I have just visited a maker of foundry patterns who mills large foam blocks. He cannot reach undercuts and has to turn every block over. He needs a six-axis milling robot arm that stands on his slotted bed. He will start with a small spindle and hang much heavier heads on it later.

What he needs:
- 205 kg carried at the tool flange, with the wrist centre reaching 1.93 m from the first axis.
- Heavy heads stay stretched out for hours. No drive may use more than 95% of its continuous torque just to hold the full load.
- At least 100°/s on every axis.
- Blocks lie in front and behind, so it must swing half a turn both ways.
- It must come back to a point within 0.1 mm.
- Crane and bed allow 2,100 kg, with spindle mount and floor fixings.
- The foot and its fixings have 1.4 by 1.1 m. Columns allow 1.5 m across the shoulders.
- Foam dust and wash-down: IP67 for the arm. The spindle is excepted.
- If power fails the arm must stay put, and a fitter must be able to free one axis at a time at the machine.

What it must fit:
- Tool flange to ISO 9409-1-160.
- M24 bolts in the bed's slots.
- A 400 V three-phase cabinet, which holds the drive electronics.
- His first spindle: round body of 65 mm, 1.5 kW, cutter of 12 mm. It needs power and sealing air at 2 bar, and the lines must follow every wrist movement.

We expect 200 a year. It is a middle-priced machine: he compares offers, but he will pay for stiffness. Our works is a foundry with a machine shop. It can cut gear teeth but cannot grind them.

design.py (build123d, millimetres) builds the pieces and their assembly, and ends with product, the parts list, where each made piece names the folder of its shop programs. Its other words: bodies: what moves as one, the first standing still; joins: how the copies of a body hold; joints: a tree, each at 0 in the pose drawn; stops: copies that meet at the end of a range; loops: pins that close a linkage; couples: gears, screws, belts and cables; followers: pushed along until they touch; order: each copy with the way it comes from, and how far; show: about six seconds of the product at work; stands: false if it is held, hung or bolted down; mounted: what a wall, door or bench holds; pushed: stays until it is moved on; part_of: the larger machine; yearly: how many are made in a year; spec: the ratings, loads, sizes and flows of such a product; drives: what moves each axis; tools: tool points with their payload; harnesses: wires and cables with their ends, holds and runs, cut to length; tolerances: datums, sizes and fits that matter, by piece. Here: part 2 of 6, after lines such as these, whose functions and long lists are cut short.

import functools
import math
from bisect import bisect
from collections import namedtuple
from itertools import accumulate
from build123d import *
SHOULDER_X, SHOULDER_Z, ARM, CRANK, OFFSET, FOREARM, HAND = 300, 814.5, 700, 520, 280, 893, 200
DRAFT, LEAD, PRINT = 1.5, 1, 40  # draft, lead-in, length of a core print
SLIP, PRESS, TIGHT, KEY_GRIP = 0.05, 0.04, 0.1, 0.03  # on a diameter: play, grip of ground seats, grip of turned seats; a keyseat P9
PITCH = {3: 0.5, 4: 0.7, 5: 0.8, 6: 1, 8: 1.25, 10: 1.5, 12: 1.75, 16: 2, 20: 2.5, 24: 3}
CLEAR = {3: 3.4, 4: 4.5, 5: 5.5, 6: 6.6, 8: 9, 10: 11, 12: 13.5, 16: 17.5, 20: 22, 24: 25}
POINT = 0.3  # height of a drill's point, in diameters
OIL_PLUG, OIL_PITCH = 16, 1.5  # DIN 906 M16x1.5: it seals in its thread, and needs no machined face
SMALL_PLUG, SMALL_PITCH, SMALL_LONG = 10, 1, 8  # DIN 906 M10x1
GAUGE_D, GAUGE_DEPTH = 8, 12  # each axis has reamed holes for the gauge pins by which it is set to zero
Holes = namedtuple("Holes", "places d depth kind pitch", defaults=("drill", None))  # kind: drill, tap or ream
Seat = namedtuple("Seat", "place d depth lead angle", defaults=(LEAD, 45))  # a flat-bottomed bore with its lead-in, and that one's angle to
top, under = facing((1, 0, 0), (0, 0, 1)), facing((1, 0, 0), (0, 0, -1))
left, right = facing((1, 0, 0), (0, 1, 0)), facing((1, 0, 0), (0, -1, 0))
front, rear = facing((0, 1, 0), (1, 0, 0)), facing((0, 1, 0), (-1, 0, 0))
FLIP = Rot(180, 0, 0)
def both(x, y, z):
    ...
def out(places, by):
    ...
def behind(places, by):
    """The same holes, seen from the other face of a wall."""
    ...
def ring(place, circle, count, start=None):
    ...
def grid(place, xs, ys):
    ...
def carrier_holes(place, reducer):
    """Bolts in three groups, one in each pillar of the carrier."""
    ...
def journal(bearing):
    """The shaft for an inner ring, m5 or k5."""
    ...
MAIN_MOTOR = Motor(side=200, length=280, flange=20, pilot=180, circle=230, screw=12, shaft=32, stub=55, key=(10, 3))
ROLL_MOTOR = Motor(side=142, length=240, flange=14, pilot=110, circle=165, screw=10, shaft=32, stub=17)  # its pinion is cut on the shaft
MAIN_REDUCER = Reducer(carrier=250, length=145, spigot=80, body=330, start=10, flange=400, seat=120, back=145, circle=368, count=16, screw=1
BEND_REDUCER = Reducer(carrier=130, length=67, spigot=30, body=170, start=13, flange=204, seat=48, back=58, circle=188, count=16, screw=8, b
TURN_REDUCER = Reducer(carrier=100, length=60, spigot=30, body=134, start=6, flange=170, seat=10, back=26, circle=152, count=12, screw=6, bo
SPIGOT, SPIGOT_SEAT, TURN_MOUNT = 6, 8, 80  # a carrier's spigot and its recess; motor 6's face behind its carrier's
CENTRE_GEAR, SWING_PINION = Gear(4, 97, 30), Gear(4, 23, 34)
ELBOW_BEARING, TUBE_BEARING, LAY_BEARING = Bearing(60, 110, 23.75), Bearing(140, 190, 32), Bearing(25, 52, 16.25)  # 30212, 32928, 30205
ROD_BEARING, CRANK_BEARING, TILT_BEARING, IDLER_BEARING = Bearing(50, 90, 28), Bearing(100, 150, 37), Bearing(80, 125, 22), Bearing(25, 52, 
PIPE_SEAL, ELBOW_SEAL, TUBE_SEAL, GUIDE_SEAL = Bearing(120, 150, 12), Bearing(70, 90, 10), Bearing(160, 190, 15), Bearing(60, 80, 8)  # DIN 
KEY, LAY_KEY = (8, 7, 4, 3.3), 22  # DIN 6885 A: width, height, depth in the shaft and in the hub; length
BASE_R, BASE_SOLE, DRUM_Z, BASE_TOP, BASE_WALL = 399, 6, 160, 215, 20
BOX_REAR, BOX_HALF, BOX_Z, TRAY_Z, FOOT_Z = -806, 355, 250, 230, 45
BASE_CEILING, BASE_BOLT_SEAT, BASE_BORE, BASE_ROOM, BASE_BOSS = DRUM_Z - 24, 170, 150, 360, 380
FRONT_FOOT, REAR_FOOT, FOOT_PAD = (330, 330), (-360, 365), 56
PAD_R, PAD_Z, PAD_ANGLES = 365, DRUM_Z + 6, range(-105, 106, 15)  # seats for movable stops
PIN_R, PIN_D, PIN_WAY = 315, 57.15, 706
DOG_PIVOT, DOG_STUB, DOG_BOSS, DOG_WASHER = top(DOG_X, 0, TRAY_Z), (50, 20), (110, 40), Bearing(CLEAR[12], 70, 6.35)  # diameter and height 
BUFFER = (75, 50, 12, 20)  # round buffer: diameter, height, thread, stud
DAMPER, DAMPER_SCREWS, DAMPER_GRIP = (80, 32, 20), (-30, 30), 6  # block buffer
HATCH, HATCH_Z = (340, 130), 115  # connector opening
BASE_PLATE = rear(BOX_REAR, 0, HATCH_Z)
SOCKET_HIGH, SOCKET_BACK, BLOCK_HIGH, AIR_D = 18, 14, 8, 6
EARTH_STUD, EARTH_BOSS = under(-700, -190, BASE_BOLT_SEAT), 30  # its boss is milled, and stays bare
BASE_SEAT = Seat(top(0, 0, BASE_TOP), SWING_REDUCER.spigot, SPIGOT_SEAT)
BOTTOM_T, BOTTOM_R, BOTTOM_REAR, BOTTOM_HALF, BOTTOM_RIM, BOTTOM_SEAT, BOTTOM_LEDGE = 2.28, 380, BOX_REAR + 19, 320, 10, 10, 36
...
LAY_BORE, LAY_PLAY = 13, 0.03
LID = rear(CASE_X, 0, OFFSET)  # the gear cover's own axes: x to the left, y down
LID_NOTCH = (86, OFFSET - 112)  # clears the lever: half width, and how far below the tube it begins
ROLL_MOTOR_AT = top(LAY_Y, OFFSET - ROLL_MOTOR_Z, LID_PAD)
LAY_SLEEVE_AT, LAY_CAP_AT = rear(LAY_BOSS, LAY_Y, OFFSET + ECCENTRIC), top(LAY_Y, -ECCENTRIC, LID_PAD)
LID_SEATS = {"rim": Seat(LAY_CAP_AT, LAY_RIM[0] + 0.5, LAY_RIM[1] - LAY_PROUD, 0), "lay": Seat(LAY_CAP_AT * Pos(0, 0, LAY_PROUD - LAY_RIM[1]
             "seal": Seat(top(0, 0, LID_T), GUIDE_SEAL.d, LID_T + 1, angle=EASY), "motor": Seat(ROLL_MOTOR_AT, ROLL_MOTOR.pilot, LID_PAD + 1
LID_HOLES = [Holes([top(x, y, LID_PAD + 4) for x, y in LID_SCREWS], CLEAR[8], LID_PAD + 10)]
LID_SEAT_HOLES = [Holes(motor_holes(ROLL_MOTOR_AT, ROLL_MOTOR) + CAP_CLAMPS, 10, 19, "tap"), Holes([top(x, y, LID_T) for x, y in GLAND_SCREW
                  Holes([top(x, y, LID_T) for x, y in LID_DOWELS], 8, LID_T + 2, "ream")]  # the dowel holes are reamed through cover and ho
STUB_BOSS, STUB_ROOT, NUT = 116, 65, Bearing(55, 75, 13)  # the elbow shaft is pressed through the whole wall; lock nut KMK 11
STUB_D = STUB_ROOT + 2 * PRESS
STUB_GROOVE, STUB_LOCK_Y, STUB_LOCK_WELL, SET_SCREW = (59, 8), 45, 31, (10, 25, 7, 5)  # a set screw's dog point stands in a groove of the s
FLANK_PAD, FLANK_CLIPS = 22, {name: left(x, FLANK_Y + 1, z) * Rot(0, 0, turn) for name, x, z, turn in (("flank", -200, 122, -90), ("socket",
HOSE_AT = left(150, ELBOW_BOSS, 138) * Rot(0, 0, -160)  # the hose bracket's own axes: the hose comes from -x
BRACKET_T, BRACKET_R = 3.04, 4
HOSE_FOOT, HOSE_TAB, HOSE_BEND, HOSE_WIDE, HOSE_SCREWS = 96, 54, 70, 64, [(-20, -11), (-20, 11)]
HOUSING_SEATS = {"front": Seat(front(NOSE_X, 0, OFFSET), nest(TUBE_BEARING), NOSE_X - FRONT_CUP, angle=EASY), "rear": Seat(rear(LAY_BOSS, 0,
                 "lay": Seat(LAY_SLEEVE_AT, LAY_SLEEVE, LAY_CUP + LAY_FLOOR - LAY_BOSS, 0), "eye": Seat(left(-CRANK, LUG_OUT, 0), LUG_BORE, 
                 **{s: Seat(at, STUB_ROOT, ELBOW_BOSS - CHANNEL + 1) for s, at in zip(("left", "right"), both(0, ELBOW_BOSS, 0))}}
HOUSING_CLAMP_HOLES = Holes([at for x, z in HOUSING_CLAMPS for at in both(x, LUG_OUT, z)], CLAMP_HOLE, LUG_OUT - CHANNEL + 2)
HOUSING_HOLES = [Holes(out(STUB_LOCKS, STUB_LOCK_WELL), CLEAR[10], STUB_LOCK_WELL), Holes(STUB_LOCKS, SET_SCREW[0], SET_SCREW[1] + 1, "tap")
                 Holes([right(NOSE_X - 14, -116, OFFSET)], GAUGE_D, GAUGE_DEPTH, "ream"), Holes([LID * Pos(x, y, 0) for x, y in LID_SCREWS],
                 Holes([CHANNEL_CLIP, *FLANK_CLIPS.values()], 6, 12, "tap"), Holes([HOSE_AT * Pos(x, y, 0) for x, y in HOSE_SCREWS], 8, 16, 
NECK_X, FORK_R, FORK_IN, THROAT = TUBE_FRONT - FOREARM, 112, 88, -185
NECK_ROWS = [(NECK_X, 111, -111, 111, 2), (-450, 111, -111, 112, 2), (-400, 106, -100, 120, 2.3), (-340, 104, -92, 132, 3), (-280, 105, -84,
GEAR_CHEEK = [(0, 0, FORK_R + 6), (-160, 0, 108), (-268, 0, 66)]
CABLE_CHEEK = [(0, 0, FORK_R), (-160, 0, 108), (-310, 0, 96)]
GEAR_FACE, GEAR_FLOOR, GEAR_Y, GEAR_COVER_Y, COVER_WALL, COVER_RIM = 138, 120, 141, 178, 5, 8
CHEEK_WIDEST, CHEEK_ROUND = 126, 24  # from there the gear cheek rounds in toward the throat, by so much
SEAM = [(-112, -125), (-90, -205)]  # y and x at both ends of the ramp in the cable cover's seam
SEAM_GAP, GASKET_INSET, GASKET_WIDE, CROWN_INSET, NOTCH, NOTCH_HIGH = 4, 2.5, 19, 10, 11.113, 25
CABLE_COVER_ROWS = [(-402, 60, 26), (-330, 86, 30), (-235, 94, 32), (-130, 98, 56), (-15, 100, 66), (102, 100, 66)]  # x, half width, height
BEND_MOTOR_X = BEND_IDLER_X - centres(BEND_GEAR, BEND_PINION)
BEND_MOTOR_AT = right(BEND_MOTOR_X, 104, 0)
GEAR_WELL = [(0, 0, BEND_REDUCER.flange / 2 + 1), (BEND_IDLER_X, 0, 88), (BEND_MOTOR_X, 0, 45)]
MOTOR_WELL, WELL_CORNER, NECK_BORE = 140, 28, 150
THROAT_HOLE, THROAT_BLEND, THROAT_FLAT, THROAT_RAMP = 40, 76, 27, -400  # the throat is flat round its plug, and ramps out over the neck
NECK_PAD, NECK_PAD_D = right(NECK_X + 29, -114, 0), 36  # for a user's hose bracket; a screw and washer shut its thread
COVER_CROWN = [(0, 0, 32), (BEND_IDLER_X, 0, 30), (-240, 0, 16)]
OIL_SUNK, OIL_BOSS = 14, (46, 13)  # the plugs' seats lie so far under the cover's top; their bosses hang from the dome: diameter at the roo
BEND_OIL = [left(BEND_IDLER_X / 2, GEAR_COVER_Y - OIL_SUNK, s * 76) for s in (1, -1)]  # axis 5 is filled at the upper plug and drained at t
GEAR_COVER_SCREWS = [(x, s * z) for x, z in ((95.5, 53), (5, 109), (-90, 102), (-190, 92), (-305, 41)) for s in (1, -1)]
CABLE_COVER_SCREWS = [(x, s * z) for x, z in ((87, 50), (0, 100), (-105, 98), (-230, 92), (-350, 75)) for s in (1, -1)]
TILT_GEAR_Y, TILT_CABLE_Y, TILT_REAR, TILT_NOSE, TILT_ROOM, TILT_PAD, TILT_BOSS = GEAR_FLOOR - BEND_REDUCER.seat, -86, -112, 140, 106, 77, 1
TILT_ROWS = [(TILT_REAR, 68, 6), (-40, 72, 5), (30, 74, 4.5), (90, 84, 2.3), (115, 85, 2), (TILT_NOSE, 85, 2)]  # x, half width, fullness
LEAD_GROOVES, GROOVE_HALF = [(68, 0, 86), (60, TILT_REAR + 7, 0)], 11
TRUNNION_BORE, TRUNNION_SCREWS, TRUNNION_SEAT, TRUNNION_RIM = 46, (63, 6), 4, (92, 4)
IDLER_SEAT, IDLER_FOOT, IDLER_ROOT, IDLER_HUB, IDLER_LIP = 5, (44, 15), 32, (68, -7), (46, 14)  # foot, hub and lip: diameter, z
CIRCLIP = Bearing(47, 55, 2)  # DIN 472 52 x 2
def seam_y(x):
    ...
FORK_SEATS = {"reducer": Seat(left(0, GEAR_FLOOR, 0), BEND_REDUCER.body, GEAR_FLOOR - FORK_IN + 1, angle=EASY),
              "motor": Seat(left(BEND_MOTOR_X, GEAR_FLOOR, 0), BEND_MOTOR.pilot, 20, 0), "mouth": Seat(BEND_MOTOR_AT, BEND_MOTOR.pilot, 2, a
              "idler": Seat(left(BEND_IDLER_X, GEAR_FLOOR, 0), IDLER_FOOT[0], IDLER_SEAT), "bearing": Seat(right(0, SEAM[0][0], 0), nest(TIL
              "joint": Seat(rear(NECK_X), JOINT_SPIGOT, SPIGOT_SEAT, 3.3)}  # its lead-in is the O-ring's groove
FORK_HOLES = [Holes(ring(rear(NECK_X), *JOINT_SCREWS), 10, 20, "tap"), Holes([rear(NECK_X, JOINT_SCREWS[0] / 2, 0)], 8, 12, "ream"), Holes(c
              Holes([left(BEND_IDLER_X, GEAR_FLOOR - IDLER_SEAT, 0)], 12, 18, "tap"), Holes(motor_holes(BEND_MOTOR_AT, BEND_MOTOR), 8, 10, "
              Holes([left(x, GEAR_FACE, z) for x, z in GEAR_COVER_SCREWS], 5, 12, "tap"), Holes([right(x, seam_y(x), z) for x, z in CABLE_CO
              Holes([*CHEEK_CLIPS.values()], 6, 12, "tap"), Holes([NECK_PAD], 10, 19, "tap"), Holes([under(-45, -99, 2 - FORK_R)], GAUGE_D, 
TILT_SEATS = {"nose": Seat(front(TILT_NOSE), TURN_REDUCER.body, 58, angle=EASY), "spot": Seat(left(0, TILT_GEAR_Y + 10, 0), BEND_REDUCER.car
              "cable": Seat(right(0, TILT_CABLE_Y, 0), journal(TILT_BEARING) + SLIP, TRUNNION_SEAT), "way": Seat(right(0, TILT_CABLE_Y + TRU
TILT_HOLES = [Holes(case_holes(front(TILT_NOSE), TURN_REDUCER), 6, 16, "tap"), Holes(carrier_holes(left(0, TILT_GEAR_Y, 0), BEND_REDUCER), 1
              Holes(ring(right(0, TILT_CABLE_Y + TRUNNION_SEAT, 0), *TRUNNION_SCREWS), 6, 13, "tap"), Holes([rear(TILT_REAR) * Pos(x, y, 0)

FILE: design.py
TILT_GAUGES = Holes([under(-45, -25, -TILT_PAD), under(TILT_NOSE - 30, 0, -TILT_ROWS[-1][1])], GAUGE_D, GAUGE_DEPTH, "ream")  # for axes 5 and 6
NOSE_PLUGS = Holes([Rot(a, 0, 0) * top(100, 0, 85.5) for a in (-27, 27)], SMALL_PLUG, SMALL_LONG + 2, "tap", SMALL_PITCH)  # threads for a user's hose bracket, shut by flush plugs
# ISO 9409-1-160-11-M12: pilot 100 H7, eleven M12 and a dowel hole of 12 H7 on a circle of 160
FLANGE_D, FLANGE_T, FLANGE_RIM, FLANGE_PILOT, FLANGE_CIRCLE, FLANGE_DOWEL, FLANGE_WEB = 200, 34, 22, 100, 160, 12, 16
FLANGE_PATTERN = ring(top(), FLANGE_CIRCLE, 12, 0)
FLANGE_SEATS = [Seat(at, 17.5, FLANGE_T - SPIGOT_SEAT - FLANGE_WEB, 0) for at in carrier_holes(top(0, 0, -SPIGOT_SEAT), TURN_REDUCER)]
FLANGE_HOLES = [Holes(FLANGE_PATTERN[1:], 12, FLANGE_RIM + 4, "tap"), Holes(FLANGE_PATTERN[:1], FLANGE_DOWEL, 12, "ream"), Holes(carrier_holes(top(0, 0, -SPIGOT_SEAT), TURN_REDUCER), CLEAR[10], FLANGE_T - SPIGOT_SEAT + 1)]
FLANGE_GAUGE = Holes([front(FLANGE_D / 2, 0, -FLANGE_RIM / 2)], GAUGE_D, GAUGE_DEPTH - 3, "ream")

# ---------------------------------------------------------------- tool
PLATE_D, PLATE_T, WEDGE_SCREWS = 184, 20, [(x, y) for x in (-15, 35) for y in (-20, 20)]
PLATE_BOLTS, PLATE_DOWEL = (out([FLANGE_PATTERN[k] for k in holes], PLATE_T) for holes in ((2, 3, 4, 8, 9, 10), [0]))
PLATE_SEATS = [Seat(at, 20, 13, 0) for at in PLATE_BOLTS] + [Seat(under(x, y, -SPIGOT), 15, 14, 0) for x, y in WEDGE_SCREWS]
PLATE_HOLES = [Holes(PLATE_BOLTS, CLEAR[12], PLATE_T + 1), Holes(PLATE_DOWEL, FLANGE_DOWEL + 2 * SLIP, PLATE_T + 1, "ream"), Holes([top(x, y, PLATE_T) for x, y in WEDGE_SCREWS], CLEAR[8], PLATE_T + SPIGOT + 1)]
WEDGE_ANGLE, WEDGE_HALF, WEDGE_WIDE, WEDGE_FACE, WEDGE_DROP, WEDGE_TOE = 47, 70, 96, 60, 152, 20
SLANT = Rot(0, WEDGE_ANGLE, 0)  # from the wedge's axes to the spindle's: z down the spindle
SPINDLE_D, SPINDLE_BODY, SPINDLE_NUT, CUTTER = 65, (-18, 165), 195, (12, 170, 285)
SPINDLE_PLUG, SPINDLE_AIR = under(10, 0, SPINDLE_BODY[0] - SOCKET_HIGH), under(-20, 0, SPINDLE_BODY[0] - SOCKET_HIGH)
COLLAR_BACK, COLLAR_FRONT, COLLAR_NOSE, COLLAR_T, COLLAR_SLIT, COLLAR_BORE, COLLAR_SCREW, COLLARS = 41.5, 26, 14, 25, 2, 65.02, 39.5, (10, 138)
COLLAR_HALF = [(47, -COLLAR_BACK), (47, COLLAR_FRONT), (31, COLLAR_FRONT), (COLLAR_NOSE, 41), (COLLAR_NOSE, 57)]
PINCH = front(COLLAR_NOSE, 50, COLLAR_T / 2)
COLLAR_HOLES = Holes([left(x, COLLAR_FRONT, COLLAR_T / 2) for x in (-COLLAR_SCREW, COLLAR_SCREW)], CLEAR[6], COLLAR_FRONT + 4)
COLLAR_BACK_HOLES = Holes(behind(COLLAR_HOLES.places, COLLAR_BACK + COLLAR_FRONT), CLEAR[6], COLLAR_BACK)
PINCH_HOLES = [Holes([PINCH], CLEAR[6], COLLAR_NOSE - 1), Holes(behind([PINCH], 2 * COLLAR_NOSE), 6, COLLAR_NOSE + 1, "tap")]
WEDGE_CLAMPS = [SLANT * rear(-WEDGE_FACE, y, z) for z in COLLARS for y in (-COLLAR_SCREW, COLLAR_SCREW)]
# A bent bracket takes the hose's pull, and aims it outward, so that its loop stays off the cutter however the wrist turns
BRACKET_AT, BRACKET_BEND, BRACKET_FOOT, BRACKET_LEG, BRACKET_WIDE = left(22, WEDGE_WIDE / 2, 38), 30, 44, 36, 20
BRACKET_SCREWS, BRACKET_HOLE = (-18, -34), 24
TRUMPET_R, TRUMPET_SWEEP = 60, 45  # the holder's mouth keeps the hose from kinking
BRACKET_CLIP = Rot(0, -BRACKET_BEND, 0) * top(BRACKET_HOLE, 0, BRACKET_T) * Rot(0, 0, 90)
WEDGE_CLIP_HOLES = Holes(grid(BRACKET_AT, BRACKET_SCREWS, [0]), 6, 12, "tap")
FAN_ROOM, SPINDLE_DUCTS = (56, 3, 14), (50, 8, 6)  # a fan on the spindle's shaft blows through ducts in its body: diameter, from, to; circle, count, bore
WEDGE_HOLES = [Holes([under(x, y, 0) for x, y in WEDGE_SCREWS], 8, 21, "tap"), Holes(WEDGE_CLAMPS, 6, 14.5, "tap")]


# ================================================================ modelling helpers
def section(x, y0, y1, z0, z1, n, mid, slope):
    """The outline across X at x: y0 to y1 wide at height mid, z0 to z1 high. n: 2 an ellipse, 6 nearly square; (above, below) if they differ. Both halves lean in from mid by slope, the draft."""
    y, half, edges = (y0 + y1) / 2, (y1 - y0) / 2, []
    for high, power in zip((z1 - mid, z0 - mid), n if isinstance(n, tuple) else (n, n)):
        lean = min(slope * abs(high), 0.6 * half)
        turns = [k * math.pi / 400 for k in range(401)]
        rise = [abs(math.sin(t)) ** (2 / power) if 0 < k < 400 else 0 for k, t in enumerate(turns)]
        fine = [Vector(x, y + (half - lean * r) * math.copysign(abs(math.cos(t)) ** (2 / power), math.cos(t)), mid + high * r) for t, r in zip(turns, rise)]
        run = [0, *accumulate((b - a).length for a, b in zip(fine, fine[1:]))]
        spots = [(bisect(run, s := run[-1] * k / 12) - 1, s) for k in range(1, 12)]
        points = [fine[0], *(fine[i] + (fine[i + 1] - fine[i]) * ((s - run[i]) / (run[i + 1] - run[i])) for i, s in spots), fine[-1]]
        ways = [Vector(0, -lean, way * high).normalized() * (run[-1] / 12) for way in (1, -1)]
        edges.append(Edge.make_spline(points, ways, parameters=list(range(13)), scale=False))
    return Wire(edges)


def rounded(row, depth, how):
    """Rows that close an end over depth: a "dome", or a barrel about "z"."""
    x, y0, y1, z0, z1, n = row
    y, rows = (y0 + y1) / 2, []
    for f in (0.12, 0.2, 0.3, 0.4, 0.5, 0.6, 0.7, 0.8, 0.87, 0.93, 0.97, 0.99, 1):
        fz = f if how == "dome" else 1 - (1 - f) ** 4 * 1.3
        rows.append((x + depth * (1 - math.sqrt(1 - f * f)), y + (y0 - y) * f, y + (y1 - y) * f, z0 * fz, z1 * fz, n))
    return rows


def even(rows, count):
    """Rows at even steps, on curves that pass through the given ones and never overshoot them."""
    flat = [(*r[:5], *(r[5] if isinstance(r[5], tuple) else (r[5], r[5]))) for r in rows]
    steps = [math.hypot(b[0] - a[0], max(abs(v - u) for u, v in zip(a[1:5], b[1:5]))) for a, b in zip(flat, flat[1:])]
    rates = [[(v - u) / h for u, v in zip(a, b)] for a, b, h in zip(flat, flat[1:], steps)]
    slopes = [rates[0], *([2 * p * q / (p + q) if p * q > 0 else 0 for p, q in zip(a, b)] for a, b in zip(rates, rates[1:])), rates[-1]]
    result = []
    for i in range(count):
        s, k = i * sum(steps) / (count - 1), 0
        while k < len(steps) - 1 and s > steps[k]:
            s, k = s - steps[k], k + 1
        t, h = s / steps[k], steps[k]
        r = [(1 + 2 * t) * (1 - t) ** 2 * a + t * (1 - t) ** 2 * h * p + t * t * (3 - 2 * t) * b + t * t * (t - 1) * h * q for a, b, p, q in zip(flat[k], flat[k + 1], slopes[k], slopes[k + 1])]
        result.append((*r[:5], (r[5], r[6])))
    return result


UPRIGHT, LYING = Plane((0, 0, 0), (0, 0, 1), (0, 1, 0)), Plane((0, 0, 0), (1, 0, 0), (0, 1, 0))  # lofts along a link's Z or X, parted on its middle plane


def body(rows, at, start=None, end=None, draft=DRAFT, count=16):
    """A smooth solid along the plane's x through rows (x, y0, y1, z0, z1, n), drafted from z = 0; start and end (depth, kind) round its ends."""
    rows = (rounded(rows[0], *start) if start else rows[:1]) + rows[1:-1] + (rounded(rows[-1], -end[0], end[1])[::-1] if end else rows[-1:])
    rows = even(rows, count)
    near = [(rows[max(k - 1, 0)], rows[min(k + 1, len(rows) - 1)]) for k in range(len(rows))]
    steep = [min(math.hypot(1, max(abs(b[1] - a[1]), abs(b[2] - a[2])) / (b[0] - a[0])), 4) for a, b in near]
    return Solid.make_loft([at * section(*r, 0, math.tan(math.radians(draft)) * s) for r, s in zip(rows, steep)])


def grown(circles, by):
    return [(x, y, r + by) for x, y, r in circles]


def belt(circles, grow=0):
    """The face inside a belt laid anticlockwise round circles (x, y, r); a negative radius is a hollow corner."""
    circles = grown(circles, grow)
    normals = [math.atan2(v - y, u - x) - math.acos((r - s) / math.hypot(u - x, v - y)) for (x, y, r), (u, v, s) in zip(circles, circles[1:] + circles[:1])]
    on = lambda c, a: (c[0] + c[2] * math.cos(a), c[1] + c[2] * math.sin(a), 0)
    edges = []
    for k, c in enumerate(circles):
        a, b = normals[k - 1], normals[k]
        turn = (b - a) % math.tau if c[2] > 0 else -((a - b) % math.tau)
        edges += [Edge.make_three_point_arc(on(c, a), on(c, a + turn / 2), on(c, b)), Edge.make_line(on(c, b), on(circles[(k + 1) % len(circles)], b))]
    return Face(Wire(edges))


def in_line(circles):
    """A belt round circles that stand in one row, touching each on both sides."""
    return circles + circles[-2:0:-1]


def corners(x0, x1, y0, y1, r):
    return [(x0 + r, y0 + r, r), (x1 - r, y0 + r, r), (x1 - r, y1 - r, r), (x0 + r, y1 - r, r)]


def pad(circles, z0, z1, edge=0, draft=DRAFT, grow=0):
    """An outline in XY, drawn with draft from z0 to z1, where its edge is rounded."""
    face, high = belt(circles, grow), abs(z1 - z0)
    solid = Solid.make_loft([face.outer_wire(), Pos(0, 0, high) * belt(circles, grow - high * math.tan(math.radians(draft))).outer_wire()], True) if draft else Solid.extrude(face, (0, 0, high))
    if edge:
        solid = solid.fillet(edge, solid.edges().group_by(Axis.Z)[-1])
    return Pos(0, 0, z0) * (solid if z1 > z0 else solid.mirror(Plane.XY))


def slab(circles, y0, y1, edge=0, draft=DRAFT, grow=0):
    """An outline in XZ, drawn with draft from y0 to y1."""
    return Rot(90, 0, 0) * pad(circles, -y0, -y1, edge, draft, grow)


def slabs(circles, y0, y1, edge=0, draft=DRAFT, grow=0):
    """An outline in XZ, drawn both ways from the middle plane."""
    return slab(circles, 0, y0, edge, draft, grow).fuse(slab(circles, 0, y1, edge, draft, grow))


def crown(foot, summit, y0, y1, sweep=80):
    """A dome over the outline foot in XZ at y0, which draws in to the outline summit at y1 along sweep degrees of an ellipse."""
    first, last, wires = math.radians(4), math.radians(sweep), []
    for k in range(7):
        a = first + (last - first) * k / 6
        inward, up = ((f(a) - f(first)) / (f(last) - f(first)) for f in (math.cos, math.sin))
        circles = [tuple(u + (v - u) * inward for u, v in zip(low, high)) for low, high in zip(foot, summit)]
        wires.append(right(0, y0 + (y1 - y0) * up, 0) * belt(circles).outer_wire())
    return Solid.make_loft(wires)


def drafted(circles, high, draft=DRAFT):
    """The outline that a slab has so far from its parting."""
    return grown(circles, -high * math.tan(math.radians(draft)))


def dimple(place, d, high=25):
    """What a flat seat takes out of a dome."""
    return place * spun([(0, 0), (d, 0), (d + 1.5 * high, high), (0, high)])


def disc(place, d, z0, z1, draft=0):
    """A round boss along a place's z, d across at z0."""
    plane = Plane(place * Pos(0, 0, z0) * (FLIP if z1 < z0 else Pos()))
    high = abs(z1 - z0)
    return Solid.make_cone(d / 2, d / 2 - high * math.tan(math.radians(draft)), high, plane) if draft else Solid.make_cylinder(d / 2, high, plane)


def prism(points, z0, z1):
    return Solid.extrude(Face(Wire.make_polygon([(x, y, z0) for x, y in points])), (0, 0, z1 - z0))


def spun(points):
    """The solid of a half section (diameter, z) about Z."""
    return Solid.revolve(Face(Wire.make_polygon([(d / 2, 0, z) for d, z in points])), 360, Axis.Z)


def steps(z, *lands, lead=LEAD, bore=False):
    """A turned contour (diameter, z) from z upward through lands (diameter, to z), with a chamfer on each outside corner."""
    way, points = -1 if bore else 1, []
    for k, (d, end) in enumerate(lands):
        first, last = (min(lead, max(way * (d - lands[j][0]) / 2 - 0.3, 0)) if 0 <= j < len(lands) else lead for j in (k - 1, k + 1))
        points += [(d - 2 * way * first, z)] * (first > 0) + [(d, z + first), (d, end - last)] + [(d - 2 * way * last, end)] * (last > 0)
        z = end
    return points


def half_section(outside, inside=None):
    """The sketch between an outer and an inner turned contour."""
    inside = inside or [(0, outside[0][1]), (0, outside[-1][1])]
    return Face(Wire.make_polygon([(d / 2, 0, z) for d, z in outside + inside[::-1]]))


def pilot(holes):
    """Diameter and depth of the drill for a set of holes."""
    if holes.kind == "tap":
        pitch = holes.pitch or PITCH[holes.d]
        return round(holes.d - pitch + 0.001 * (holes.d < 12), 1), holes.depth + 2 * pitch
    return holes.d - 0.3 * (holes.kind == "ream"), holes.depth


def drilled(*sets):
    """What drills, taps and reamers take out."""
    tools = []
    for holes in sets:
        d, depth = pilot(holes)
        mouth = [(holes.d, 0)] + [(holes.d, -holes.depth), (d, -holes.depth)] * (holes.kind != "drill")
        tool = spun([(0, 0), *mouth, (d, -depth), (0, -depth - POINT * d)])
        tools += [at * tool for at in holes.places]
    return tools


def bored(*seats):
    """What the mill takes out of seats."""
    return [s.place * spun([(0, 0), *[(s.d + 2 * s.lead, 0)] * bool(s.lead), (s.d, -s.lead / math.tan(math.radians(s.angle))), (s.d, -s.depth), (0, -s.depth)]) for s in seats]


def cored(seat, stock, depth=None):
    """The core that leaves stock in a seat, with a tapered print outside."""
    d, depth = seat.d - 2 * stock, depth or seat.depth - stock
    return seat.place * spun([(0, -depth), (d, -depth), (d, stock), (d - 6, stock + PRINT), (0, stock + PRINT)])


def gear_face(gear):
    """Involute teeth, 20 degrees, the first on +X."""
    pitch, alpha = gear.module * gear.teeth / 2, math.radians(20)
    base, tip, root = pitch * math.cos(alpha), pitch + (1 + gear.shift) * gear.module, pitch - (1.25 - gear.shift) * gear.module
    involute = lambda a: math.tan(a) - a
    half = lambda r: ((math.pi / 2 + 2 * gear.shift * math.tan(alpha)) * gear.module - gear.backlash) / (2 * pitch) + involute(alpha) - involute(math.acos(min(base / r, 1)))
    low = max(base, root)
    radii = [low + (tip - low) * f for f in (0, 0.2, 0.55, 1)]
    at = lambda r, a: (r * math.cos(a), r * math.sin(a), 0)
    edges = []
    for k in range(gear.teeth):
        a = math.tau * k / gear.teeth
        for s in (-1, 1):
            flank = [at(r, a + s * half(r)) for r in radii]
            edges.append(Edge.make_spline([Vector(p) for p in flank]) if base > root else Edge.make_three_point_arc(flank[0], flank[2], flank[3]))
            edges += [Edge.make_line(at(root, a + s * half(low)), flank[0])] if base > root else []
        edges += [Edge.make_line(at(tip, a - half(tip)), at(tip, a + half(tip))), Edge.make_line(at(root, a + half(low)), at(root, a + math.tau / gear.teeth - half(low)))]
    face = Face(Wire(edges))
    return face if face.normal_at().Z > 0 else -face


def tip_d(gear):
    return round(gear.module * (gear.teeth + 2 + 2 * gear.shift), 2)


def keyway(bore):
    return Pos((bore / 2 + KEY[3]) / 2, 0) * Face.make_rect(bore / 2 + KEY[3], KEY[0])


def angle_section(foot, high, angle=90, t=BRACKET_T, r=BRACKET_R):
    """A bent angle in XZ: the foot lies on z = 0 toward -x, and the outer faces meet at the origin."""
    c, s, heel = math.cos(math.radians(angle)), math.sin(math.radians(angle)), (-t * math.tan(math.radians(angle / 2)), 0, t)
    face = Face(Wire.make_polygon([(-foot, 0, 0), (0, 0, 0), (high * c, 0, high * s), (high * c - t * s, 0, high * s + t * c), heel, (-foot, 0, t)]))
    for radius, corner in ((r + t, (0, 0, 0)), (r, heel)):
        face = face.fillet_2d(radius, face.vertices().sort_by_distance(corner)[:1])
    return face


SUB = Mode.SUBTRACT
BOTTOM = (Align.CENTER, Align.CENTER, Align.MIN)


# ================================================================ castings
# Each has its outer form and its cored rooms; stock is what the foundry leaves on the machined faces.
def base_ramp():
    """The box's sides fall to the drum."""
    return Rot(90, 0, 0) * prism([(-400, BOX_Z + 1), (-90, DRUM_Z - 30), (-90, BOX_Z + 1)], -BASE_R, BASE_R)


def base_form(stock=0):
    with BuildPart() as form:
        add(pad(corners(BOX_REAR - 8, -100, -BOX_HALF - 3, BOX_HALF + 3, 40), BASE_SOLE, BOX_Z, 8))
        add(pad(corners(BOX_REAR + 30, 0, 32 - BOX_HALF, BOX_HALF - 32, 24), BOX_Z + 1, TRAY_Z, 6, 6), mode=SUB)  # tray
        add(disc(DOG_PIVOT, DOG_STUB[0] + 2 * stock, -1, DOG_STUB[1] + stock, DRAFT * bool(stock)))
        add(base_ramp(), mode=SUB)
        add(disc(top(), PIN_WAY, BOX_Z + 1, DRUM_Z - 10, 3), mode=SUB)  # way of the stop pin
        drum = disc(top(), 2 * BASE_R, BASE_SOLE, DRUM_Z, DRAFT)
        add(drum.fillet(8, drum.edges().sort_by(Axis.Z)[-1:]))
        add(spun([(0, DRUM_Z - 1), (570, DRUM_Z - 1), (470, 196), (400, 200), (384, 206), (BASE_BOSS, BASE_TOP), *[(BASE_BOSS - stock / 5, BASE_TOP + stock)] * bool(stock), (0, BASE_TOP + stock)]))
        add([Rot(0, 0, a) * pad(corners(PAD_R - 55, PAD_R + 20, -28, 28, 8), DRUM_Z - 2, PAD_Z, 0, 8) for a in PAD_ANGLES])
        for s in (1, -1):
            add(pad(corners(170, BASE_R, *sorted((s * 170, s * BASE_R)), 45), BASE_SOLE, FOOT_Z, 5))
            add(pad(corners(-580, -170, *sorted((s * 300, s * BASE_R)), 20), BASE_SOLE, FOOT_Z, 3))
            add([disc(top(x, s * y), FOOT_PAD, BASE_SOLE, -stock, 5) for x, y in (FRONT_FOOT, REAR_FOOT)])
    return form.part

def base_rooms(stock=0):
    inside = corners(BOX_REAR + BASE_WALL, -170, BASE_WALL + 5 - BOX_HALF, BOX_HALF - BASE_WALL - 5, 30)
    with BuildPart() as room:
        add(pad(inside, BASE_SOLE, TRAY_Z - BASE_WALL, 10, 0))
        add([Pos(0, 0, -BASE_WALL - 2) * base_ramp(), disc(top(), PIN_WAY + 2 * BASE_WALL, BASE_CEILING, BOX_Z)], mode=SUB)
        add([disc(DOG_PIVOT, DOG_BOSS[0], -DOG_BOSS[1], 0), disc(EARTH_STUD, EARTH_BOSS, BASE_BOLT_SEAT - TRAY_Z, stock)], mode=SUB)
        add(disc(top(), 2 * (BASE_R - BASE_WALL - 2), BASE_SOLE, BASE_CEILING))
        add([Rot(0, 0, a) * pad(corners(205, BASE_R, -9, 9, 8), DRUM_Z, 30, 4) for a in (0, 45, 90, 135, -45, -90, -135)], mode=SUB)  # ribs
        add(pad(BOTTOM_LINE, BASE_SOLE, BOTTOM_LEDGE, 0, 0, 2 * BASE_WALL) - pad(BOTTOM_LINE, BASE_SOLE, BOTTOM_LEDGE, 0, 0, -BOTTOM_RIM), mode=SUB)  # ledge
        add([disc(top(), BASE_ROOM, BASE_SOLE, BASE_BOLT_SEAT - stock), disc(top(), BASE_BORE, BASE_SOLE, BASE_TOP + stock)])
        add(BASE_PLATE * pad(corners(-HATCH[0] / 2, HATCH[0] / 2, -HATCH[1] / 2, HATCH[1] / 2, 20), 1, -BASE_WALL - 5, 0, 0))
        add(Pos(BOX_REAR, 0, 0) * prism([(0, -220), (0, 220), (-12, 226), (-12, -226)], BASE_SOLE, TRAY_Z - 10))  # flat for the connector plate
    return room.part


def make_base():
    with BuildPart() as base:
        add(base_form())
        add(base_rooms(), mode=SUB)
        add(pad(BOTTOM_LINE, BASE_SOLE - 1, BOTTOM_SEAT, 0, 0, BOTTOM_RIM + BOTTOM_PLAY), mode=SUB)
        add(bored(BASE_SEAT), mode=SUB)
        add(drilled(*BASE_HOLES, BASE_BOLT_HOLES), mode=SUB)
    return base.part


def pocket_outline(rim=0):
    return corners(POCKET_X - POCKET[0] / 2 + rim, POCKET_X + POCKET[0] / 2 - rim, POCKET_Z - POCKET[1] / 2 + rim, POCKET_Z + POCKET[1] / 2 - rim, 30 - rim)


def lug(place, length, thick, r=4):
    """The outline in XZ of a lug whose face is the place."""
    middle, normal = place.position, (place * Pos(0, 0, 1)).position - place.position
    return [(middle.X + u * normal.Z + v * normal.X, middle.Z - u * normal.X + v * normal.Z, r) for u, v, _ in corners(-length / 2, length / 2, -thick, 0, r)]


def clevis_outline(grow=0):
    return grown(centred(*CLEVIS[:2], CLEVIS[3]), grow)


def frame_lugs():
    """They carry the dampers, the balancer and a clip between the cheeks, and back the boards' pocket"""
    return [slab(pocket_outline(), DISH_Y + 1, POCKET_BACK, 10, 0),
            CLEVIS_AT * pad([(x + 2 * CLEVIS_RIM * (x > 0), y, r) for x, y, r in clevis_outline(CLEVIS_RIM)], -15, CLEVIS_SUNK, 2),  # its front runs into the rising floor
            slab(lug(BACK_BUFFER, *BACK_LUG, 8), CHEEK_OUT, BACK_BUFFER.position.Y - BUFFER[0] / 2, 0, 0) & slab(CRADLE, 0, CHEEK_OUT, grow=-2),
            slab(lug(CHEEK_DAMPER, *LUG_SIZE), -DISH_Y - 1, CHEEK_DAMPER.position.Y + DAMPER[1] / 2, 0, 0),
            disc(FLOOR_BUFFER, BUFFER[0] + 12, FLOOR_Z - 5 - FLOOR_BUFFER.position.Z, 0, 3), disc(FLOOR_CLIPS["swing"][0], CLIP_POST[0], -CLIP_POST[1] - 5, 0, 3)]


def frame_form(stock=0):
    motor = SWING_MOTOR_AT.position
    with BuildPart() as form:
        add(slabs(CRADLE, -CHEEK_OUT, CHEEK_OUT))
        add([crown(drafted(CRADLE, CHEEK_OUT), summit, s * CHEEK_OUT, s * CROWN_Y, CROWN_SWEEP) for s, summit in CHEEK_CROWNS.items()])
        add([disc(at, CHEEK_SEAT, CROWN_Y - 2, BOSS_Y + stock, 10) for at in both(SHOULDER_X, 0, SHOULDER_Z)])
        skirt = disc(top(), 2 * SKIRT_R, SKIRT_Z - stock, FLOOR_Z + 10)
        add(skirt & slabs(corners(-320, 320, SKIRT_Z - 60, FLOOR_Z + 6, 20), -300, 300))
        nose = pad(corners(motor.X - NOSE_REACH - 2, 60, -100, motor.Y + NOSE_REACH, 120), SKIRT_Z, FLOOR_Z + 30, 0, 0)
        add(nose & slab(corners(motor.X - NOSE_REACH, 12, CENTRE_GEAR_Z - 30, FLOOR_Z + 9, 20), 0, motor.Y + NOSE_REACH + 10))  # housing of motor 1's pinion
        add(slab(pocket_outline(), CROWN_Y - 2, POCKET_Y + stock, 0, 5))
        add(slabs([(DAMPER_X - 60, DAMPER_Z - 90, 20), (DAMPER_X + 30, DAMPER_Z - 14, 18), (DAMPER_X - 60, DAMPER_Z - 14, 18)], -50, 50, 8))  # lug for the damper
        add(slabs(corners(SKIRT_R - 30, PIN_R + PIN_BOSS, PIN_MOUTH_Z, FLOOR_Z, 12), -PIN_BOSS, PIN_BOSS, 6))  # boss for the stop pin
        add(frame_lugs())
        add([disc(at, EAR_HOLE + 4, BOSS_Y + 2, CHEEK_IN, 2) for at in both(SHOULDER_X + EAR[0], 0, SHOULDER_Z + EAR[1])], mode=SUB)  # lifting eyes
        add([dimple(at, GAUGE_SEAT, CROWN_Y - GAUGE_Y + 1) for at in CHEEK_GAUGES], mode=SUB)
    return form.part


def frame_gap():
    return slabs(CRADLE_GAP, -CHEEK_IN, CHEEK_IN, 6, 0) - frame_lugs() - pad(corners(DAMPER_X - 46, DAMPER_X + 70, -52, 52, 10), DAMPER_Z - 30, DAMPER_Z, 0, 0).intersect(
        slabs([(DAMPER_X - 60, DAMPER_Z - 90, 20), (DAMPER_X + 30, DAMPER_Z - 14, 18), (DAMPER_X - 60, DAMPER_Z - 14, 18)], -50, 50, 8))


def frame_rooms(stock=0):
    motor = top(SWING_MOTOR_AT.position.X, SWING_MOTOR_AT.position.Y)
    dish = spun([(0, CHEEK_IN - 1), (CHEEK_DISH[0], CHEEK_IN - 1), (CHEEK_DISH[1], DISH_Y), (0, DISH_Y)])
    with BuildPart() as room:
        add(frame_gap())
        add([at * dish - frame_lugs() for at in both(SHOULDER_X, 0, SHOULDER_Z)])
        add([disc(top(), GEAR_ROOM[0], SKIRT_Z - stock, GEAR_ROOM[1]), disc(motor, 230, CENTRE_GEAR_Z - 8, GEAR_ROOM[1]), disc(motor, PINION_ROOM, CENTRE_GEAR_Z, FLOOR_Z + 12)])
        add([slab(pocket_outline(POCKET_RIM + 3), POCKET_Y + stock, POCKET_FLOOR_Y, 4, 0), slab(CHEEK_HOLLOW, 10 - CHEEK_IN, HOLLOW_Y, 14, 5)])
        add(disc(left(POCKET_WAY[0], 0, POCKET_WAY[1]), POCKET_WAY[2], POCKET_BACK - 5, POCKET_FLOOR_Y + 5))
    return room.part


def make_frame():
    with BuildPart() as frame:
        add(frame_form())
        add(frame_rooms(), mode=SUB)
        add(bored(*FRAME_SEATS.values()), mode=SUB)
        add([pad(PIN_FLAT, PIN_MOUTH_Z, PIN_FLAT_Z, 0, 0), CLEVIS_AT * pad(clevis_outline(CLEVIS_PLAY), 0, CLEVIS_SUNK + 1, 0, 0)], mode=SUB)
        add(drilled(*FRAME_HOLES, *FRAME_SEAT_HOLES), mode=SUB)
    return frame.part


ADAPTER_OUTSIDE = steps(-ADAPTER_LIP, (ADAPTER_SPIGOT - SLIP, 0), (MAIN_REDUCER.flange, ADAPTER_PLATE), (ADAPTER_HUB, ADAPTER_HIGH), lead=1.5)
ADAPTER_INSIDE = (steps(-ADAPTER_LIP, (MAIN_REDUCER.carrier + 10, 8), (ADAPTER_ROOM, 30), (MAIN_MOTOR.pilot, ADAPTER_HIGH), bore=True)[:-2]
                  + [(MAIN_MOTOR.pilot, ADAPTER_HIGH - 2 * LEAD), (MAIN_MOTOR.pilot + 2 * LEAD, ADAPTER_HIGH)])


def make_motor_flange():
    with BuildPart() as flange:
        revolve(half_section(ADAPTER_OUTSIDE, ADAPTER_INSIDE), Axis.Z)
        add(drilled(*ADAPTER_HOLES), mode=SUB)
    return flange.part


def lower_arm_form(stock=0):
    with BuildPart() as form:
        add(body(ARM_ROWS, UPRIGHT, (HUB_R, "z"), (PRONG_R, "z"), count=40))
        add(disc(right(), 2 * STEP_R + 6, CARRIER_Y, -STEP_Y, 3), mode=SUB)  # room for the crank
        add(disc(left(), MAIN_REDUCER.carrier + 6, 60, CARRIER_Y + stock, DRAFT))
        add([disc(at, PRONG_BOSS, PRONG_IN + 10, PRONG_OUT + stock, 3) for at in both(0, 0, ARM)])
        add([slab([(x, z, STAY_PAD) for x, z in STAY_SCREWS], s * 135, s * (GUARD_Y + stock), 0, 8) for s in (1, -1)])
        for at, length, beyond in ((FOLD_DAMPERS[0], DAMPER[0] + 4, DAMPER[1] / 2 + 3), (BACK_PAD, BUFFER[0], 20)):  # pads for the stops
            x, y, z = at.position
            add(slab(lug(rear(x, y, z), length, 40), 0, y + math.copysign(beyond, y), grow=abs(y) * math.tan(math.radians(DRAFT))))
    return form.part


def lower_arm_openings():
    """The fork for the elbow, the groove for the folded rod, the slot between the legs and the window at the back."""
    return [slabs([(-150, CROTCH + 32, 60), (-40, CROTCH - 60, -60), (170, CROTCH + 60, 60), (170, ARM + 90, 60), (-150, ARM + 90, 60)], -PRONG_IN, PRONG_IN, 24),
            slabs(corners(-HUB_R - PRINT, 17 - HUB_R, 0, 140, 10), -ROD_HALF - 10, ROD_HALF + 10, 6),
            slabs(corners(-HUB_R - PRINT, HUB_R + PRINT, -HUB_R - PRINT, 0, 30)[:2] + LEG_ROOF, *LEG_GAP, 15),
            slabs(corners(-HUB_R - PRINT, 0, *ARM_WINDOW[:2], 40), -ARM_WINDOW[2], ARM_WINDOW[2], 30)]


def damper_recess(draft=0, grow=0):
    """The flat under the window for the rod's damper"""
    half, z = DAMPER[0] / 2 + 3 + grow, FOLD_DAMPERS[1].position.Z
    return slabs(corners(FOLD_X - DAMPER[2], FOLD_X, z - DAMPER[1] / 2 - 5, ARM_WINDOW[0] + 20, 4), -half, half, 0, draft, grow)


def lower_arm_rooms():
    back, fore, half = ARM_ROOM
    with BuildPart() as room:
        add(slabs(corners(back, fore, STEP_R + 15, CROTCH - 22, 40), -half, half, 30, 0))
        add(slabs(corners(back - 6, fore - 4, -20, STEP_R + 70, 30), *LEG_ROOM, 15, 0))
        add(slabs(corners(back + 6, fore - 8, CROTCH - 80, CROTCH + 70, 30), -45, 45, 20, 0))
        add([*lower_arm_openings(), damper_recess()])
    return room.part


def make_lower_arm():
    with BuildPart() as arm:
        add(lower_arm_form())
        add(lower_arm_rooms(), mode=SUB)
        add(bored(*ARM_SEATS.values()), mode=SUB)
        add(drilled(*ARM_HOLES, *ARM_SEAT_HOLES), mode=SUB)
    return arm.part


def crank_pocket():
    return slab([(-442, -29, 24), (-400, -44, 24)], CRANK_Y - CRANK_T - 1, -70, 8, 2)


def crank_form(stock=0):
    with BuildPart() as form:
        add(slab(CRANK_BLOCK, CRANK_Y, LUG_OUT - 3, 8, 1.2))
        add(prism([(-170, CRANK_Y), (-170, LUG_OUT + 5), (-365, LUG_OUT + 5)], -200, 100), mode=SUB)
        add(slab(CRANK_PLATE, CRANK_Y, CRANK_Y - CRANK_T, 8))
        add(slab(CRANK_RIB, CRANK_Y, CRANK_Y + CRANK_RIB_HIGH, 8))
        add(slab(lug(CRANK_LUG, *LUG_SIZE), CRANK_Y - 20, LUG_Y, 0, 1.1, 0.8))
        add([disc(right(), MAIN_REDUCER.carrier + 10, 150, CARRIER_Y + stock, 5), disc(left(), CRANK_BOSS, CRANK_Y, CRANK_Y + CRANK_PAD + stock, 5), disc(left(-CRANK), LUG_BOSS, 60, LUG_OUT + stock, 5)])
        add([slab([(-335, -65, 24), (-255, -93, 20)], LUG_OUT, CRANK_Y + 20, 8, 2), crank_pocket()], mode=SUB)
    return form.part


def rod_gap(reach):
    return corners(-CRANK - EYE_R - PRINT, reach - CRANK, -150, 150, 30)


def rod_slot(reach, stock=0):
    """The gap between two lugs for the rod's eye."""
    half = LUG_IN + LUG_RELIEF
    return slabs(rod_gap(reach), -half, half, 8) - [disc(at, LUG_LAND, half + 1, LUG_IN - stock, 5) for at in both(-CRANK, 0, 0)]


def make_crank():
    with BuildPart() as crank:
        add(crank_form())
        add(rod_slot(CRANK_SLOT), mode=SUB)
        add(bored(*CRANK_SEATS.values()), mode=SUB)
        add(drilled(*CRANK_HOLES, *CRANK_SEAT_HOLES), mode=SUB)
    return crank.part


def rod_form(stock=0):
    half, flare = SHANK[0] / 2, 120
    outline = [(0, 0, EYE_R), (half + flare, 105, -flare), (half + flare, ARM - 105, -flare), (0, ARM, EYE_R), (-half - flare, ARM - 105, -flare), (-half - flare, 105, -flare)]
    with BuildPart() as form:
        add(slabs(outline, -SHANK[1] / 2, SHANK[1] / 2, 7))
        add([disc(at, ROD_BOSS, 20, ROD_HALF + stock, 5) for z in (0, ARM) for at in both(0, 0, z)])
        add([slab([(0, 110, 26), (0, ARM - 110, 26)], s * (SHANK[1] / 2 + 1), s * 18, 4, 15) for s in (1, -1)], mode=SUB)
    return form.part


def make_rod():
    with BuildPart() as rod:
        add(rod_form())
        add(bored(*ROD_SEATS, *ROD_MOUTHS), mode=SUB)
        add(drilled(*ROD_HOLES), mode=SUB)
    return rod.part


def case_row(x, inset=0, size=CASE):
    z0, z1, y0, y1, n = size
    return x, inset - z1, -z0 - inset, y0 + inset, y1 - inset, n


def flank(inset=0, rows=FLANK_ROWS, end=None):
    """The long face beside the barrel: it starts at the gear cover, and runs out into the barrel's nose."""
    return body([case_row(x, inset, size) for x, *size in rows], LYING, end=end, count=20)


def within(solid, x0, x1):
    return solid & prism([(x0, -400), (x1, -400), (x1, 400), (x0, 400)], -600, 600)


def housing_form(stock=0):
    barrel = [(x, -OFFSET - r, r - OFFSET, -r, r, n) for x, r, n in BARREL_ROWS + [(NOSE_X + 10, BARREL_ROWS[-1][1] - 1, 2)]]
    with BuildPart() as form:
        add(within(body(barrel, LYING), CASE_X, NOSE_X + stock))
        add(within(body([case_row(CASE_X - 10), case_row(CASE_DOME[0] - CASE_DOME[1] - 10), case_row(CASE_DOME[0])], LYING, end=(CASE_DOME[1], "dome"), count=24), CASE_X - stock, 0))
        add(within(flank(), CASE_X - stock, NOSE_X))
        if stock:  # none where the lever joins
            add(prism([(CASE_X, y) for y in (-LID_NOTCH[0], LID_NOTCH[0])] + [(CASE_X - 9, y) for y in (LID_NOTCH[0], -LID_NOTCH[0])], 0, OFFSET - LID_NOTCH[1]), mode=SUB)
        add([disc(at, FLANK_PAD + 10, -14, 0, 20) for at in FLANK_CLIPS.values()])
        add(slabs(ELBOW_WEB, 3 - ELBOW_BOSS, ELBOW_BOSS - 3, 8))
        add(slabs(LEVER, 4 - LUG_OUT, LUG_OUT - 4, 8))
        add(slabs(TOP_PAD, -40, 40, 8))
        add([disc(at, STUB_BOSS, 60, ELBOW_BOSS + stock, 5) for at in both(0, 0, 0)] + [disc(at, LUG_BOSS, 60, LUG_OUT + stock, 5) for at in both(-CRANK, 0, 0)])
        add(HOSE_AT * pad([(x, y, 15) for x, y in HOSE_SCREWS], -10, stock, 0, 8))
    return form.part


def housing_rooms(stock=0):
    axis = front(0, 0, OFFSET)
    with BuildPart() as room:
        add(within(body([case_row(CASE_X - 10, CASE_WALL), case_row(LAY_BOSS - 10, CASE_WALL), case_row(CASE_DOME[0] - 18, CASE_WALL)], LYING, end=(CASE_DOME[1] - 18, "dome"), count=24), CASE_X - stock, 0))
        add(flank(CASE_WALL + 2, FLANK_ROWS[:4], (50, "dome")) & prism([(CASE_X + 25, 102), (0, 102), (0, FLANK_Y), (CASE_X + 25, FLANK_Y)], 0, OFFSET))
        add([disc(axis, TUBE_BEARING.d + 40, LAY_BOSS, 0), disc(front(0, LAY_Y, OFFSET), LAY_SLEEVE + 44, LAY_BOSS, 0)], mode=SUB)  # bearing bosses
        add(disc(LAY_SLEEVE_AT, LAY_CORE[0], 5, -LAY_CORE[1]))
        add(Rot(90, 0, 0) * prism([(CASE_X - 20, 0), (0, 0), (0, 190), (LAY_BOSS, 132), (CASE_X - 20, 132)], -100, 100), mode=SUB)  # roof of the cable tunnel
        add([disc(axis, d, x0, x1) for d, x0, x1 in ((TUBE_BEARING.d - 16, LAY_BOSS - 5, -60), (BARREL_RIB, -60, -40), (212, -40, FRONT_CUP - 20), (TUBE_BEARING.d - 16, FRONT_CUP - 20, NOSE_X + stock))])
        add(slabs(PAD_POCKET, -26, 26, 8, 0))
    return room.part


def housing_channel():
    """The cable's way: through the elbow boss, under the gear case and up between the lever's cheeks. Round the boss the webs are thinned from inside."""
    way = [(-150, -110, 20), (190, -110, 20), (190, 122, 20), (-50, 122, 20), (-150, 124, -20), (CASE_X + 4, 124, -20), (-280, 130, 15), (-420, 130, 15), (-420, CHANNEL_Z + 15, 15), (-200, CHANNEL_Z - 12, -12)]
    relief = slabs(corners(-175, 230, -130, 160, 30), -CHANNEL_WIDE, CHANNEL_WIDE, 8, 0) & slabs(way, -CHANNEL_WIDE, CHANNEL_WIDE, 8, 0)
    return slabs(way, -CHANNEL, CHANNEL, 4, 0) + (relief - [disc(at, 2 * ELBOW_R + 8, CHANNEL_WIDE, CHANNEL - 5, 5) for at in both(0, 0, 0)])

def make_arm_housing():
    with BuildPart() as housing:
        add(housing_form())
        add(housing_rooms(), mode=SUB)
        add([housing_channel(), rod_slot(LEVER_SLOT)], mode=SUB)
        add(bored(*HOUSING_SEATS.values()), mode=SUB)
        add(drilled(HOUSING_CLAMP_HOLES, *HOUSING_HOLES), mode=SUB)
    return housing.part


def gear_cover_form(stock=0):
    with BuildPart() as form:
        for size in (CASE, FLANK_ROWS[0][1:]):
            add(Solid.make_loft([LID.inverse() * (LYING * section(*case_row(CASE_X - z, z / 20, size), 0, math.tan(math.radians(DRAFT)))) for z in (-stock, LID_T)], True))
        add(ROLL_MOTOR_AT * pad(corners(*[s * (ROLL_MOTOR.side / 2 - 1) for s in (-1, 1, -1, 1)], 14), -LID_PAD - stock, stock, grow=stock * math.tan(math.radians(DRAFT))))
        add(disc(LAY_CAP_AT, LAY_PAD, -10, stock, 5))
        add(pad(corners(-LID_NOTCH[0] - 2, LID_NOTCH[0] + 2, LID_NOTCH[1] - 2, 300, 12), LID_T + 1, -10, 0, 3), mode=SUB)
    return form.part


def make_gear_cover():
    with BuildPart() as cover:
        add(gear_cover_form())
        add(bored(*LID_SEATS.values()), mode=SUB)
        add(drilled(*LID_HOLES, *LID_SEAT_HOLES), mode=SUB)
    return cover.part


def beyond_seam(gap=0):
    """All that lies outside the cable cover's seam, or gap further out."""
    (y0, x0), (y1, x1) = SEAM
    shift = gap * math.tan(math.atan2(y1 - y0, x0 - x1) / 2)
    return prism([(150, y0 - gap), (x0 - shift, y0 - gap), (x1 - shift, y1 - gap), (-412, y1 - gap), (-460, -200), (150, -200)], -150, 150)


def fork_form(stock=0):
    rows = [(x, -h, h, y0, y1, n) for x, h, y0, y1, n in [(NECK_X - 10, *NECK_ROWS[0][1:])] + NECK_ROWS[1:]]
    cheek = grown(in_line(GEAR_CHEEK), -2.3)
    with BuildPart() as form:
        add([slab(cheek, CHEEK_WIDEST, GEAR_FACE + stock, 0, 1.1), crown(cheek, grown(cheek, -CHEEK_ROUND), CHEEK_WIDEST, FORK_IN - 1)])
        add(slab(in_line(CABLE_CHEEK), 0, SEAM[0][0] - 2, 0, 1.1))
        add(within(body(rows, LYING), NECK_X - stock, 0))
        add(beyond_seam(), mode=SUB)
        add(disc(NECK_PAD, NECK_PAD_D, -12, 0, 8))
    return form.part


def fork_gap():
    half = [(FORK_R + PRINT - 30, FORK_R + PRINT - 10, 30), (THROAT_RAMP, FORK_R + PRINT, 20), (THROAT - THROAT_BLEND, THROAT_FLAT, -THROAT_BLEND)]
    return slabs(half + [(x, -z, r) for x, z, r in half[::-1]], -FORK_IN, FORK_IN, 16)


def motor_well(stock=0):
    return slab(corners(BEND_MOTOR_X - MOTOR_WELL / 2, BEND_MOTOR_X + MOTOR_WELL / 2, -MOTOR_WELL / 2, MOTOR_WELL / 2, WELL_CORNER), SEAM[0][0], BEND_MOTOR_AT.position.Y - stock, 0, 0)


def fork_rooms(stock=0):
    with BuildPart() as room:
        add(motor_well(stock))
        add([disc(front(), NECK_BORE, NECK_X - stock, -365), disc(front(), THROAT_HOLE, BEND_MOTOR_X, THROAT + 1)])
        add(slab(corners(-388, -320, -45, 45, 30), SEAM[0][0], 40, 0, 0))
    return room.part


def make_wrist_fork():
    with BuildPart() as fork:
        add(fork_form())
        add([fork_gap(), fork_rooms()], mode=SUB)
        add(slab(in_line(GEAR_WELL), GEAR_FACE, GEAR_FLOOR, 0, 0), mode=SUB)
        add(bored(*FORK_SEATS.values()), mode=SUB)
        add(drilled(*FORK_HOLES), mode=SUB)
    return fork.part


def notch_line(x, z, cheek):
    """From a cover's screw straight out of its rim."""
    outward = Vector(x - min(max(x, cheek[-1][0]), 0), z).normalized() * 18
    return (x, z), (x + outward.X, z + outward.Y)


def notches(heads, cheek):
    """Open seats for the heads of a cover's screws."""
    return [slab([(*p, NOTCH / 2) for p in notch_line(at.position.X, at.position.Z, cheek)], at.position.Y, (at * Pos(0, 0, NOTCH_HIGH)).position.Y, 0, 0) for at in heads]


WRIST_COVER_HOLES = [Holes([left(x, GEAR_FACE + COVER_RIM, z) for x, z in GEAR_COVER_SCREWS], CLEAR[5], COVER_RIM + 1), Holes(BEND_OIL, OIL_PLUG, OIL_BOSS[1] + 3, "tap", OIL_PITCH)]


def wrist_cover_form(stock=0):
    rim = grown(in_line(GEAR_CHEEK), -2.5)
    with BuildPart() as form:
        add(crown(rim, in_line(COVER_CROWN), GEAR_FACE, GEAR_COVER_Y, 86))
        if stock:
            add(slab(drafted(rim, -stock, 3), GEAR_FACE - stock, GEAR_FACE, 0, 3))
        add([dimple(at, OIL_PLUG + 6) for at in BEND_OIL], mode=SUB)
    return form.part


def wrist_cover_room():
    dome = crown(grown(in_line(GEAR_CHEEK), -COVER_WALL - 2), grown(in_line(COVER_CROWN), -1), GEAR_FACE - 4, GEAR_COVER_Y - COVER_WALL, 86)
    room = dome & slab(in_line(GEAR_WELL), GEAR_FACE - 4, GEAR_COVER_Y, 0, 3, -2)
    return room - [disc(at, OIL_BOSS[0], OIL_SUNK, -OIL_BOSS[1], 10) for at in BEND_OIL]


def make_wrist_cover():
    with BuildPart() as cover:
        add(wrist_cover_form())
        add(wrist_cover_room(), mode=SUB)
        add(notches(WRIST_COVER_HOLES[0].places, GEAR_CHEEK), mode=SUB)
        add(drilled(*WRIST_COVER_HOLES), mode=SUB)
    return cover.part


CABLE_COVER_HEADS = [right(x, seam_y(x) - SEAM_GAP - COVER_RIM + 1, z) for x, z in CABLE_COVER_SCREWS]
CABLE_COVER_HOLES = [Holes(CABLE_COVER_HEADS, CLEAR[5], COVER_RIM)]


def cable_cover_crown(inset=0, wall=0):
    rows = [(x, inset - w, w - inset, wall - h, 10, 3.5) for x, w, h in CABLE_COVER_ROWS]
    rows = [(rows[0][0] + inset, *rows[0][1:]), *rows[1:-1], (rows[-1][0] - inset, *rows[-1][1:])]
    return Pos(0, SEAM[1][0], 0) * body(rows, LYING, (45 - inset, "dome"), (102 - inset, "z"), count=32)


def cable_cover_form():
    with BuildPart() as form:
        add(slab(in_line(CABLE_CHEEK), SEAM[1][0] + 12, SEAM[0][0] - 20, 0, DRAFT, -1.5))
        add(beyond_seam(SEAM_GAP + COVER_RIM), mode=SUB)
        add(cable_cover_crown())
    return form.part


def make_cable_cover():
    with BuildPart() as cover:
        add(cable_cover_form())
        add(beyond_seam(SEAM_GAP), mode=Mode.INTERSECT)
        add(cable_cover_crown(CROWN_INSET, COVER_WALL), mode=SUB)
        add(notches(CABLE_COVER_HEADS, CABLE_CHEEK), mode=SUB)
        add(drilled(*CABLE_COVER_HOLES), mode=SUB)
    return cover.part


def tilt_form(stock=0):
    rows = [(x, -r, r, -r, r, n) for x, r, n in [(TILT_REAR - 8, *TILT_ROWS[0][1:]), *TILT_ROWS[1:-1], (TILT_NOSE + 8, *TILT_ROWS[-1][1:])]]
    with BuildPart() as form:
        add(within(body(rows, LYING), TILT_REAR - stock, TILT_NOSE + stock))
        add(pad([(-20, 0, 46), (TILT_REAR + 22, 38, 8), (TILT_REAR + 22, -38, 8)], -TILT_PAD, TILT_PAD, 0, 0) & slabs(corners(TILT_REAR + 14, TILT_NOSE, -TILT_PAD, TILT_PAD, 8), -60, 60))
        add([disc(left(), BEND_REDUCER.carrier + 4, 40, TILT_GEAR_Y + stock, 3), disc(right(), TILT_BOSS, 40, stock - TILT_CABLE_Y, 3)])
    return form.part


def tilt_rooms(stock=0):
    half = TILT_ROOM / 2
    with BuildPart() as room:
        add(front() * pad(corners(-half, half, -half, half, 24), TILT_REAR - stock, TILT_NOSE + stock, 0, 0))
        add([front() * pad(corners(-floor, 0, -GROOVE_HALF, GROOVE_HALF, 4), x0, x1, 0, 0) for floor, x0, x1 in LEAD_GROOVES])
    return room.part


def make_tilt_housing():
    with BuildPart() as housing:
        add(tilt_form())
        add(tilt_rooms(), mode=SUB)
        add(bored(*TILT_SEATS.values()), mode=SUB)
        add(drilled(*TILT_HOLES, TILT_GAUGES, NOSE_PLUGS), mode=SUB)
    return housing.part


# ================================================================ turned pieces: outer and inner contour along Z
def undercut(d, z, pitch):
    """The relief between a shoulder at z and its thread, as lands."""
    return [(d - 1.5 * pitch, z + 2 * pitch)]


def blank(gear, z=0):
    return steps(z, (tip_d(gear), z + gear.width), lead=0)


COLLAR_Z, CONE_Z, LOCK_Z = ELBOW_BOSS - CHANNEL, CUP_Y + ELBOW_BEARING.width - CHANNEL, STUB_LOCK_Y - CHANNEL  # along the elbow shaft; its collar ends short of the cone, so the nut sets the preload
PIN_SHOULDER = LUG_OUT - ROD_BEARING.width / 2
LAY_PINION_Z, LAY_GEAR_Z = 2, LAY_CUP - LAY_BEARING.width - LAY_GEAR_X
TUBE_RIM_Z, TUBE_RECESS = -2.5, TUBE_GEAR_X - TUBE_REAR
CAP_RING = (LAY_SLEEVE - LAY_PLAY, -22, 2.5)  # the lay cap's O-ring
IDLER_BEARING_Z = IDLER_LIP[1] - IDLER_BEARING.width
IDLER_LONG, CIRCLIP_Z = GEAR_Y + IDLER_BEARING_Z - GEAR_FLOOR + IDLER_SEAT, IDLER_BEARING_Z - CIRCLIP.width - 0.15
TRUNNION_LONG = TILT_CABLE_Y + TRUNNION_SEAT - SEAM[0][0]
SHAFT_RING, BUSH_LONG = SHAFT_Y - BALANCER_Y - BALANCER_BEARING.width / 2, BALANCER_Y - BALANCER_BEARING.width / 2 - BALANCER_BUSH_Y  # from the balancer shaft's flange, and from its bush's outer end, to the bearing
SHAFT_LONG, SHAFT_SEAT, BUSH_SEAT = SHAFT_RING + BALANCER_BEARING.width + SHAFT_TIP, SHAFT_Y - LEG_ROOM[1], LEG_ROOM[0] - BALANCER_BUSH_Y  # beyond their seats both are turned down to pass the bores
TURNED = {
    "cable_pipe": (steps(PIPE_Z[0], (PIPE_SEAL.bore + TIGHT, PIPE_Z[1]), lead=1.5), steps(PIPE_Z[0], (PIPE_BORE, PIPE_Z[1]), lead=2, bore=True)),
    "stop_pin": (steps(PIN_END_Z, (PIN_D, PIN_MOUTH_Z + PIN_SOCKET), lead=1.9), None),
    "centre_gear": (blank(CENTRE_GEAR), steps(0, (CENTRE_HUB, CENTRE_WEB), (330, CENTRE_GEAR.width), bore=True)),
    "crank_trunnion": (steps(-TRUNNION_ROOT, (MAIN_REDUCER.spigot + TIGHT, 0), (PIPE_SEAL.bore, TRUNNION_COLLAR), (journal(CRANK_BEARING), TRUNNION_COLLAR + CRANK_BEARING.width), lead=1.5), None),
    "elbow_shaft": (steps(0, (STUB_D, COLLAR_Z))[:2] + steps(0, (STUB_D, LOCK_Z - STUB_GROOVE[1] / 2), (STUB_GROOVE[0], LOCK_Z + STUB_GROOVE[1] / 2), (STUB_D, COLLAR_Z), lead=0)[1:]
                    + steps(COLLAR_Z, (ELBOW_SEAL.bore, CUP_Y - CHANNEL), (journal(ELBOW_BEARING), CONE_Z - 4), *undercut(NUT.bore, CONE_Z - 4, 2), (NUT.bore, CONE_Z + NUT.width + 2)), None),
